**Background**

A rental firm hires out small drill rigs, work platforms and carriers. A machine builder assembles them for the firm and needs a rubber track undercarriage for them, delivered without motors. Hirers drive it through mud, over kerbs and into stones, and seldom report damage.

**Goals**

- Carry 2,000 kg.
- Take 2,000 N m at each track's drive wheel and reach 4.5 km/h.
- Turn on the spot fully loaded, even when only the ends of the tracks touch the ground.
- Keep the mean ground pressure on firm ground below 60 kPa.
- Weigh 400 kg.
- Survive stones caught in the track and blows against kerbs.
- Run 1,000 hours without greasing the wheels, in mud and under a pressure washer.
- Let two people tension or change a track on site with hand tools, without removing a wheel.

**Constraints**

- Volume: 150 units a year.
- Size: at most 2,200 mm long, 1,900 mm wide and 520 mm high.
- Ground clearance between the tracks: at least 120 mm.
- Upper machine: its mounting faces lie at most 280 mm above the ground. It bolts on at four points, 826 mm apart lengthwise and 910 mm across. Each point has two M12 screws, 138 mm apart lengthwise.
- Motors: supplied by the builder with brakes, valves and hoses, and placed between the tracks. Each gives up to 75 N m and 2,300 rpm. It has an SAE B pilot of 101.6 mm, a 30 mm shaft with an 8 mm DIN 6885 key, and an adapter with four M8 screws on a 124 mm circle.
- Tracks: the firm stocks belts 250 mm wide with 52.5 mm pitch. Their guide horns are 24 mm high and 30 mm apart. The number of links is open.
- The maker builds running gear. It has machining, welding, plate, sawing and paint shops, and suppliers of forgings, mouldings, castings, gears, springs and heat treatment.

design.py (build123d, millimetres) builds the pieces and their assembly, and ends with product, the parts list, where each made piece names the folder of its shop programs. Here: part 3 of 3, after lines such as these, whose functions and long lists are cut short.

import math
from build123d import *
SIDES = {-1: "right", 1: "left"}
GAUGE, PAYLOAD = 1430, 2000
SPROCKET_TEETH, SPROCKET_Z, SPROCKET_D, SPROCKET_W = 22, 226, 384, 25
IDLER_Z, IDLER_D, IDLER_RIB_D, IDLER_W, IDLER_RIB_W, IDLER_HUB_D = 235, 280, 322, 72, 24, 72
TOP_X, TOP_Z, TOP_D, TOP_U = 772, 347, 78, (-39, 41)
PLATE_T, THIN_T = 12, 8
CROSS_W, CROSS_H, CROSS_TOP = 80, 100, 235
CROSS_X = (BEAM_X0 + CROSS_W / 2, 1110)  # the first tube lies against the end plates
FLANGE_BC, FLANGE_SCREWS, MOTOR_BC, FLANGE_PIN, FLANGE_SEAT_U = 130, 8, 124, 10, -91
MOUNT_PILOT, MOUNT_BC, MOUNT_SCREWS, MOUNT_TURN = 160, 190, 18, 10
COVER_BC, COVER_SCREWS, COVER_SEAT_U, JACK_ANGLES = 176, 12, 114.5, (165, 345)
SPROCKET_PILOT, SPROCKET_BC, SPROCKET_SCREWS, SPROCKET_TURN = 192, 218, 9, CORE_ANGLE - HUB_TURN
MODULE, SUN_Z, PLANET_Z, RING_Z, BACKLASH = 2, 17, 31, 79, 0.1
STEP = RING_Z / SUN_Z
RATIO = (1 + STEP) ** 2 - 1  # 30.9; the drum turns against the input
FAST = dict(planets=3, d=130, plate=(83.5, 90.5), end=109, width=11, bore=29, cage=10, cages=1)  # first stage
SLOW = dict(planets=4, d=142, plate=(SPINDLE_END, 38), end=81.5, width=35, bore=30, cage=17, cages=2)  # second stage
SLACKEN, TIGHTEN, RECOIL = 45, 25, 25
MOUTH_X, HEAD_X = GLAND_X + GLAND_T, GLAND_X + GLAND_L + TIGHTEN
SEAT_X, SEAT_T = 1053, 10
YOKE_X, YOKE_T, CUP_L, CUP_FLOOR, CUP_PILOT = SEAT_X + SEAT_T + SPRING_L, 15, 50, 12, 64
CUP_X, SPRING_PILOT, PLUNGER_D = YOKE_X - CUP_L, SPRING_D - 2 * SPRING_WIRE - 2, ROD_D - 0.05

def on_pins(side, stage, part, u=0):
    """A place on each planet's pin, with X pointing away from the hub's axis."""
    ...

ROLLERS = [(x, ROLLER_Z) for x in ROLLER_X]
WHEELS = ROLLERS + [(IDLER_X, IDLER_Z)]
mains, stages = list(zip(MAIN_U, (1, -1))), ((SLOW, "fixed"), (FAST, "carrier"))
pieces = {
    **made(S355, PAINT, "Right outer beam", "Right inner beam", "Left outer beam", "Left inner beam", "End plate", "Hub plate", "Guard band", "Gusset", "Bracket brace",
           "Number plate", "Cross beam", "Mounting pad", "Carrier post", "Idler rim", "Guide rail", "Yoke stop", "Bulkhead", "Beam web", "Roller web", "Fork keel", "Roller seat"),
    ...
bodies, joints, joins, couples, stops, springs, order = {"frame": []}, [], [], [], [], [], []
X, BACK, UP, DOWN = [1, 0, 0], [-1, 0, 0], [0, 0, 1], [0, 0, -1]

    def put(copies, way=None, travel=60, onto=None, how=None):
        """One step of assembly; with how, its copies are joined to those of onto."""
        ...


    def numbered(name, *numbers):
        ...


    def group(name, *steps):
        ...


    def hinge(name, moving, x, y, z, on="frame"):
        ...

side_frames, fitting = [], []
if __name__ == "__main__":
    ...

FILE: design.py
    for k, (s, hand) in enumerate(SIDES.items()):
        def each(name, count):
            return [f"{name}-{k * count + n + 1}" for n in range(count)]

        def one(name):
            return f"{name}-{k + 1}"

        y, OUT, IN = s * GAUGE / 2, [0, s, 0], [0, -s, 0]
        beam, rails = [f"{hand.capitalize()} {half} beam-1" for half in ("inner", "outer")], each("Guide rail", 4)[::s]

        # Side frame: MAG welded; the rails only on the side away from the slide block. Beads inside the beam are not drawn
        saddles, catches = each("Roller seat", 10), each("Yoke stop", 2)[::s]
        outer_half = group(f"{hand} outer half", put(beam[1]), put(rails[2:] + catches[1:] + saddles[::2], IN, 30, beam[1], "weld"))
        walls = [one("Bulkhead"), *each("Beam web", 2), one("Roller web"), one("Fork keel")]
        joins += [[beam[1], other, "weld"] for other in (beam[0], *walls)]
        side_frames.append(group(
            f"{hand} side frame", put(beam[0]), put(rails[:2] + catches[:1] + saddles[1::2], OUT, 30, beam[0], "weld"), put(walls, OUT, 80, beam[0], "weld"), put(outer_half, OUT, 100),
            put(one("Idler rim"), UP, 30, beam, "weld"), put(one("Carrier post"), UP, 30, beam[0], "weld"), put(one("End plate"), BACK, 30, beam, "weld"),
            put(one("Hub plate"), BACK, 30, one("End plate"), "weld"), put(one("Guard band"), IN, 100, [one("Hub plate"), one("End plate")], "weld"),
            put(one("Gusset"), UP, 60, [one("Guard band"), one("End plate")], "weld"),
            put(one("Bracket brace"), OUT, 60, [one(n) for n in ("Hub plate", "End plate", "Guard band", "Gusset")], "weld"),
            put(one("Rim bead"), UP, 30, one("Idler rim"), "weld"), put(one("Post bead"), UP, 90, one("Carrier post"), "weld"), put(one("Seam bead"), UP, 30, one("End plate"), "weld"),
            put(f"{hand.capitalize()} bracket bead-1", IN, 80, one("Hub plate"), "weld"),
            *([put("Number plate-1", BACK, 30, one("End plate"), "weld")] if s < 0 else [])))

        # Hub: two planetary stages in one ring; the second carrier stands still, so the drum turns
        # Each planet goes into its window from the side, between its washers; its pin is then pressed through both cheeks and locked
        cones, cups, cages = each("Main bearing cone", 2), each("Main bearing cup", 2), {}
        washers, locks = iter(each("Thrust washer", 2 * (SLOW["planets"] + FAST["planets"]))), iter(each("Planet lock pin", SLOW["planets"] + FAST["planets"]))
        for title, (stage, part), on in zip(("Slow", "Fast"), stages, ("frame", f"{hand} carrier")):
            count, rows, carrier = stage["planets"], stage["cages"], one(f"{title} carrier")
            gears, needles, pins = each(f"{title} planet", count), each(f"{title} needle cage", count * rows), each(f"{title} pin", count)
            steps, riding = [put(carrier), *[put(one("Sun washer"), OUT, 60)] * (stage is SLOW)], [carrier, one("Sun gear"), *pins]
            if stage is FAST:
                hinge(on, riding, 0, y, SPROCKET_Z)
            for n, at in enumerate(on_pins(s, stage, part)):
                name, pair, lock, own = f"{hand} {title.lower()} planet {n + 1}", [next(washers), next(washers)], next(locks), needles[rows * n:rows * (n + 1)]
                outward = list(Plane(at).x_dir)
                gear = group(name, put(gears[n]), *[put(cage, OUT, 40) for cage in own])
                steps += [put(gear, outward, 70), put(pair, outward, 60), put(pins[n], OUT, 70, carrier, "press"), put(lock, outward, 30, carrier, "press")]
                riding += [*pair, lock]
                hinge(name, [gears[n], *own], *at.position, on)
            cages[title] = group(f"{hand} {title.lower()} stage", *steps, *([put(one("Sun gear"), IN, 70, carrier, "press")] if stage is FAST else []))
        hinge(f"{hand} input", [one(n) for n in ("Input sleeve", "Input bearing inner ring", "Sleeve circlip", "Sun shaft")], 0, y, SPROCKET_Z)
        hinge(f"{hand} sprocket", [*[one(n) for n in ("Drum", "Drum seal", "End cover", "Thrust pad", "Cover O-ring", "Sprocket")], *cups,
                                   *each("Cover screw", COVER_SCREWS), *each("Oil plug", 3), *each("Sprocket screw", SPROCKET_SCREWS)], 0, y, SPROCKET_Z)
        fast, slow = each("Fast planet", FAST["planets"]), each("Slow planet", SLOW["planets"])
        for n, gear in enumerate(fast):
            couples.append({"follows": f"{hand} fast planet {n + 1}", "drive": f"{hand} input", "ratio": -(1 + STEP) * RING_Z / PLANET_Z / RATIO,
                            "between": [gear, one("Sun shaft")], "planet": True})
        couples.append({"follows": f"{hand} carrier", "drive": f"{hand} input", "ratio": STEP / RATIO, "between": [fast[0], one("Sun shaft")], "planet": True})
        for n, gear in enumerate(slow):
            couples.append({"follows": f"{hand} slow planet {n + 1}", "drive": f"{hand} carrier", "ratio": -SUN_Z / PLANET_Z, "between": [gear, one("Sun gear")]})
        couples.append({"follows": f"{hand} sprocket", "drive": f"{hand} slow planet 1", "ratio": PLANET_Z / RING_Z, "between": [one("Drum"), slow[0]]})
        drum = group(f"{hand} drum", put(one("Drum")), put([cones[0], cups[0]], IN, 60), put([one("Drum seal"), one("Spindle seal")], IN, 40))
        joins += [[one("Drum seal"), one("Drum"), "press"], [one("Spindle seal"), one("Spindle"), "press"]]
        joins += [[c, one("Drum"), "press"] for c in cups] + [[one("Input bearing outer ring"), one("Motor flange"), "press"], [one("Input bearing inner ring"), one("Input sleeve"), "press"]]
        flange = group(f"{hand} motor flange", put(one("Motor flange")), put(one("Input seal"), OUT, 40, one("Motor flange"), "press"),
                       put([one("Input bearing inner ring"), one("Input bearing outer ring")], OUT, 40), put(one("Flange circlip"), OUT, 20, one("Motor flange"), "snap"),
                       put(one("Input sleeve"), IN, 110), put(one("Sleeve circlip"), OUT, 60, one("Input sleeve"), "snap"), put(one("Flange O-ring"), OUT, 70))
        cover = group(f"{hand} cover", put(one("End cover")), put(one("Thrust pad"), IN, 20, one("End cover"), "press"), put(one("Cover O-ring"), IN, 20))
        unit = group(f"{hand} hub", put(one("Spindle")), put(drum, OUT, 100), put([cones[1], cups[1]], OUT, 130), put(one("Tab washer"), OUT, 100),
                     put(one("Bearing nut"), OUT, 100), put(cages["Slow"], OUT, 130), put(one("Carrier circlip"), IN, 100, one("Slow carrier"), "snap"),
                     put(flange, IN, 80), put(each("Flange pin", 4), IN, 60, one("Motor flange"), "press"), put(each("Flange screw", FLANGE_SCREWS), IN, 60),
                     put(cages["Fast"], OUT, 90), put(one("Sun shaft"), OUT, 160), put(cover, OUT, 30), put(each("Cover screw", COVER_SCREWS), OUT, 30),
                     put(each("Oil plug", 3), OUT, 20))
        fitting += [put(unit, OUT, 220), put(each("Hub washer", MOUNT_SCREWS), IN, 70), put(each("Hub screw", MOUNT_SCREWS), IN, 100),
                    put(one("Sprocket"), OUT, 160), put(each("Sprocket screw", SPROCKET_SCREWS), OUT, 150)]

        # Bottom rollers and idler: each turns on two bushes in oil, between two metal face seals
        wheels = []
        for n, (x, z) in enumerate(WHEELS):
            idler = n == len(ROLLERS)
            name = f"{hand} idler" if idler else f"{hand} roller {n + 1}"
            wheel, axis = (one("Idler wheel"), one("Idler shaft")) if idler else (each("Roller shell", 5)[n], each("Roller shaft", 5)[n])
            bushes, seals, still = (each(piece, 12)[2 * n:2 * n + 2] for piece in ("Bush", "Wheel seal", "Collar seal"))
            collars = each("Idler collar", 2) if idler else each("Collar", 10)[2 * n:2 * n + 2]
            joins += [[*pair, "press"] for pair in (*zip(seals, [wheel] * 2), *zip(still, collars))]
            steps = [put(wheel), *[put(c, way, 50, wheel, "press") for c, way in zip(bushes, (OUT, IN))], *[put(pair, way, 30) for *pair, way in zip(seals, still, (OUT, IN))], put(axis, OUT, 180),
                     *[put(c, way, 60, axis, "press") for c, way in zip(collars, (OUT, IN))], put(each("Duct plug", 6)[n], OUT, 50)]
            if idler:
                blocks, pins = each("Slide block", 2), each("Block pin", 2)
                steps += [*[put(c, way, 40) for c, way in zip(blocks, (OUT, IN))], put(pins, UP, 60, axis, "press")]
            wheels.append(group(name, *steps))
            hinge(name, [wheel, *bushes, *seals], x, y, z, f"{hand} yoke" if idler else "frame")
            couples.append({"follows": name, "drive": f"{hand} sprocket", "between": [wheel, one("Sprocket")], "belt": one("Track")})

        # Tensioner: grease pushes the cylinder off the plunger; the yoke gives way against the spring, which is held down in a press while its nut goes on.
        # It is built with its idler on the bench and slides in from the front, until the plunger's cone finds the bulkhead.
        rod, barrel, guides = one("Piston rod"), one("Grease cylinder"), each("Guide ring", 2)
        plunger = group(f"{hand} plunger", put(rod), put(guides[1], X, 20, rod, "snap"))
        gland = group(f"{hand} gland", put(one("Gland")), put(guides[0], X, 30, one("Gland"), "snap"), put(one("Piston seal"), BACK, 30), put(one("Rod wiper"), BACK, 20),
                      put(one("Back-up ring"), X, 20), put(one("Gland O-ring"), X, 20))
        yoke = group(f"{hand} yoke", put(one("Yoke")), put(one("Spring cup"), BACK, 30, one("Yoke"), "weld"))
        tensioner = group(f"{hand} tensioner", put(barrel), put(plunger, BACK, 80), put(gland, BACK, 190), put(one("Grease valve"), OUT, 30),
                          put(one("Spring seat"), X, 310), put(one("Recoil spring"), X, 300), put(yoke, X, 70),
                          put(one("Rod washer"), X, 80), put(one("Rod nut"), X, 80), put(wheels[-1], X, 30), put(each("Yoke screw", 4), BACK, 50))
        bodies[f"{hand} cylinder"] = [barrel, guides[0], *[one(n) for n in ("Gland", "Gland O-ring", "Back-up ring", "Piston seal", "Rod wiper", "Spring seat", "Rod washer", "Rod nut")]]
        bodies[f"{hand} yoke"] = [one("Yoke"), one("Spring cup"), one("Idler shaft"), one("Recoil spring"), each("Duct plug", 6)[-1], *blocks, *pins, *collars, *still, *each("Yoke screw", 4)]
        joints[-1:-1] = [{"name": f"{hand} tension", "type": "slide", "on": "frame", "moves": f"{hand} cylinder", "at": [MOUTH_X, y, IDLER_Z], "axis": X,
                          "range": [-SLACKEN, TIGHTEN], "holds_by": "load"},
                         {"name": f"{hand} recoil", "type": "slide", "on": f"{hand} cylinder", "moves": f"{hand} yoke", "at": [CUP_X, y, IDLER_Z], "axis": X, "range": [-RECOIL, 0]}]
        stops += [{"joint": f"{hand} tension", "at": -SLACKEN, "between": [barrel, rod]}, {"joint": f"{hand} tension", "at": TIGHTEN, "between": [one("Gland"), rod]},
                  {"joint": f"{hand} recoil", "at": -RECOIL, "between": [one("Spring cup"), barrel]}, {"joint": f"{hand} recoil", "at": 0, "between": [one("Spring cup"), one("Rod washer")]}]
        springs.append({"copy": one("Recoil spring"), "from": [f"{hand} cylinder", [SEAT_X + SEAT_T, y, IDLER_Z]], "to": [f"{hand} yoke", [YOKE_X, y, IDLER_Z]]})
        fitting += [put(tensioner, X, 780), put(one("Keeper screw"), DOWN, 140), put(wheels[:-1], DOWN, 90), put(each("Axle shim", 10), DOWN, 40)]
        fitting += [put(each(piece, 10)[end::2], way, 45) for piece in ("Axle washer", "Axle bolt") for end, way in enumerate((OUT, IN))]

        # Carrier roller
        shell, spindle, inner, outer, clips = one("Carrier shell"), one("Carrier shaft"), each("Carrier bearing inner ring", 2), each("Carrier bearing outer ring", 2), each("Shaft circlip", 2)
        top = group(f"{hand} carrier roller", put(shell), put(spindle, OUT, 140), put([inner[0], outer[0]], IN, 70), put([inner[1], outer[1]], OUT, 40),
                    put(clips[1], OUT, 30, spindle, "snap"), put(one("Carrier cap"), OUT, 20, shell, "press"), put(one("Carrier seal"), IN, 60, shell, "press"),
                    put(one("Carrier collar"), IN, 60, spindle, "press"))
        joins += [[c, shell, "press"] for c in outer] + [[c, spindle, "press"] for c in inner]
        hinge(f"{hand} carrier roller", [shell, one("Carrier cap"), one("Carrier seal"), *outer], TOP_X, y, TOP_Z)
        couples.append({"follows": f"{hand} carrier roller", "drive": f"{hand} sprocket", "between": [shell, one("Sprocket")], "belt": one("Track")})
        fitting += [put(top, OUT, 60), put(clips[0], IN, 20, spindle, "snap")]
        fitting.append({"put": [one("Track")], "in_place": "wound"})  # the endless track is levered on over the slackened idler

    tubes, pads = numbered("Cross beam", 1, 2), numbered("Mounting pad", 1, 2, 3, 4)
    frame = group("frame", put(side_frames[0]), put(tubes, [0, 1, 0], 80, "Right inner beam-1", "weld"), put(side_frames[1], [0, 1, 0], 80),
                  put(pads[:2], UP, 30, tubes[0], "weld"), put(pads[2:], UP, 30, tubes[1], "weld"),
                  put(numbered("First tube bead", 1, 2), X, 100, tubes[0], "weld"), put(numbered("Plate bead", 1, 2), BACK, 30, tubes[0], "weld"),
                  put(numbered("Second tube bead", 1, 3), X, 60, tubes[1], "weld"), put(numbered("Second tube bead", 2, 4), BACK, 60, tubes[1], "weld"),
                  put(numbered("Pad bead", 1, 2, 3, 4), UP, 30, tubes[0], "weld"), put(numbered("Pad bead", 5, 6, 7, 8), UP, 30, tubes[1], "weld"))
    joins += [[tube, "Left inner beam-1", "weld"] for tube in tubes] + [[tubes[0], f"End plate-{k + 1}", "weld"] for k in range(2)]
    order += [put(frame), *fitting]

    # No supply rails and no cables: the unit is sold without motors, and power enters as torque at the two keyed input bores.
    # The hubs have no brake and turn when pushed: the buyer's motors must hold the machine on a slope.
    product = {
        "name": "Rubber track undercarriage 2 t", "yearly": 150, "part_of": "tracked carrier", "pieces": pieces, "bodies": bodies, "joins": joins, "joints": joints, "stops": stops,
        "couples": couples, "springs": springs, "order": order,
        "drives": [],
        "tools": [{"on": tubes[0], "at": [sum(CROSS_X) / 2, 0, CROSS_TOP + PLATE_T], "payload_kg": PAYLOAD}],
        "carries": [{"on": pads, "newtons": 9.81 * PAYLOAD}],
        "show": [{"move": {"right input": -RATIO * 240, "left input": -RATIO * 240}, "seconds": 3, "steady": True},
                 {"move": {"right input": -RATIO * 360, "left input": -RATIO * 120}, "seconds": 1.5, "steady": True},
                 {"move": {"right recoil": -RECOIL, "left tension": -SLACKEN}, "seconds": 0.8}, {"move": {"right recoil": 0, "left tension": 0}, "seconds": 0.8}],
        "spec": {"grams": 400000, "size": [1960, 1690, 460],
                 "loads": [{"joint": "right sprocket", "newton_metres": 2000}]},
    }
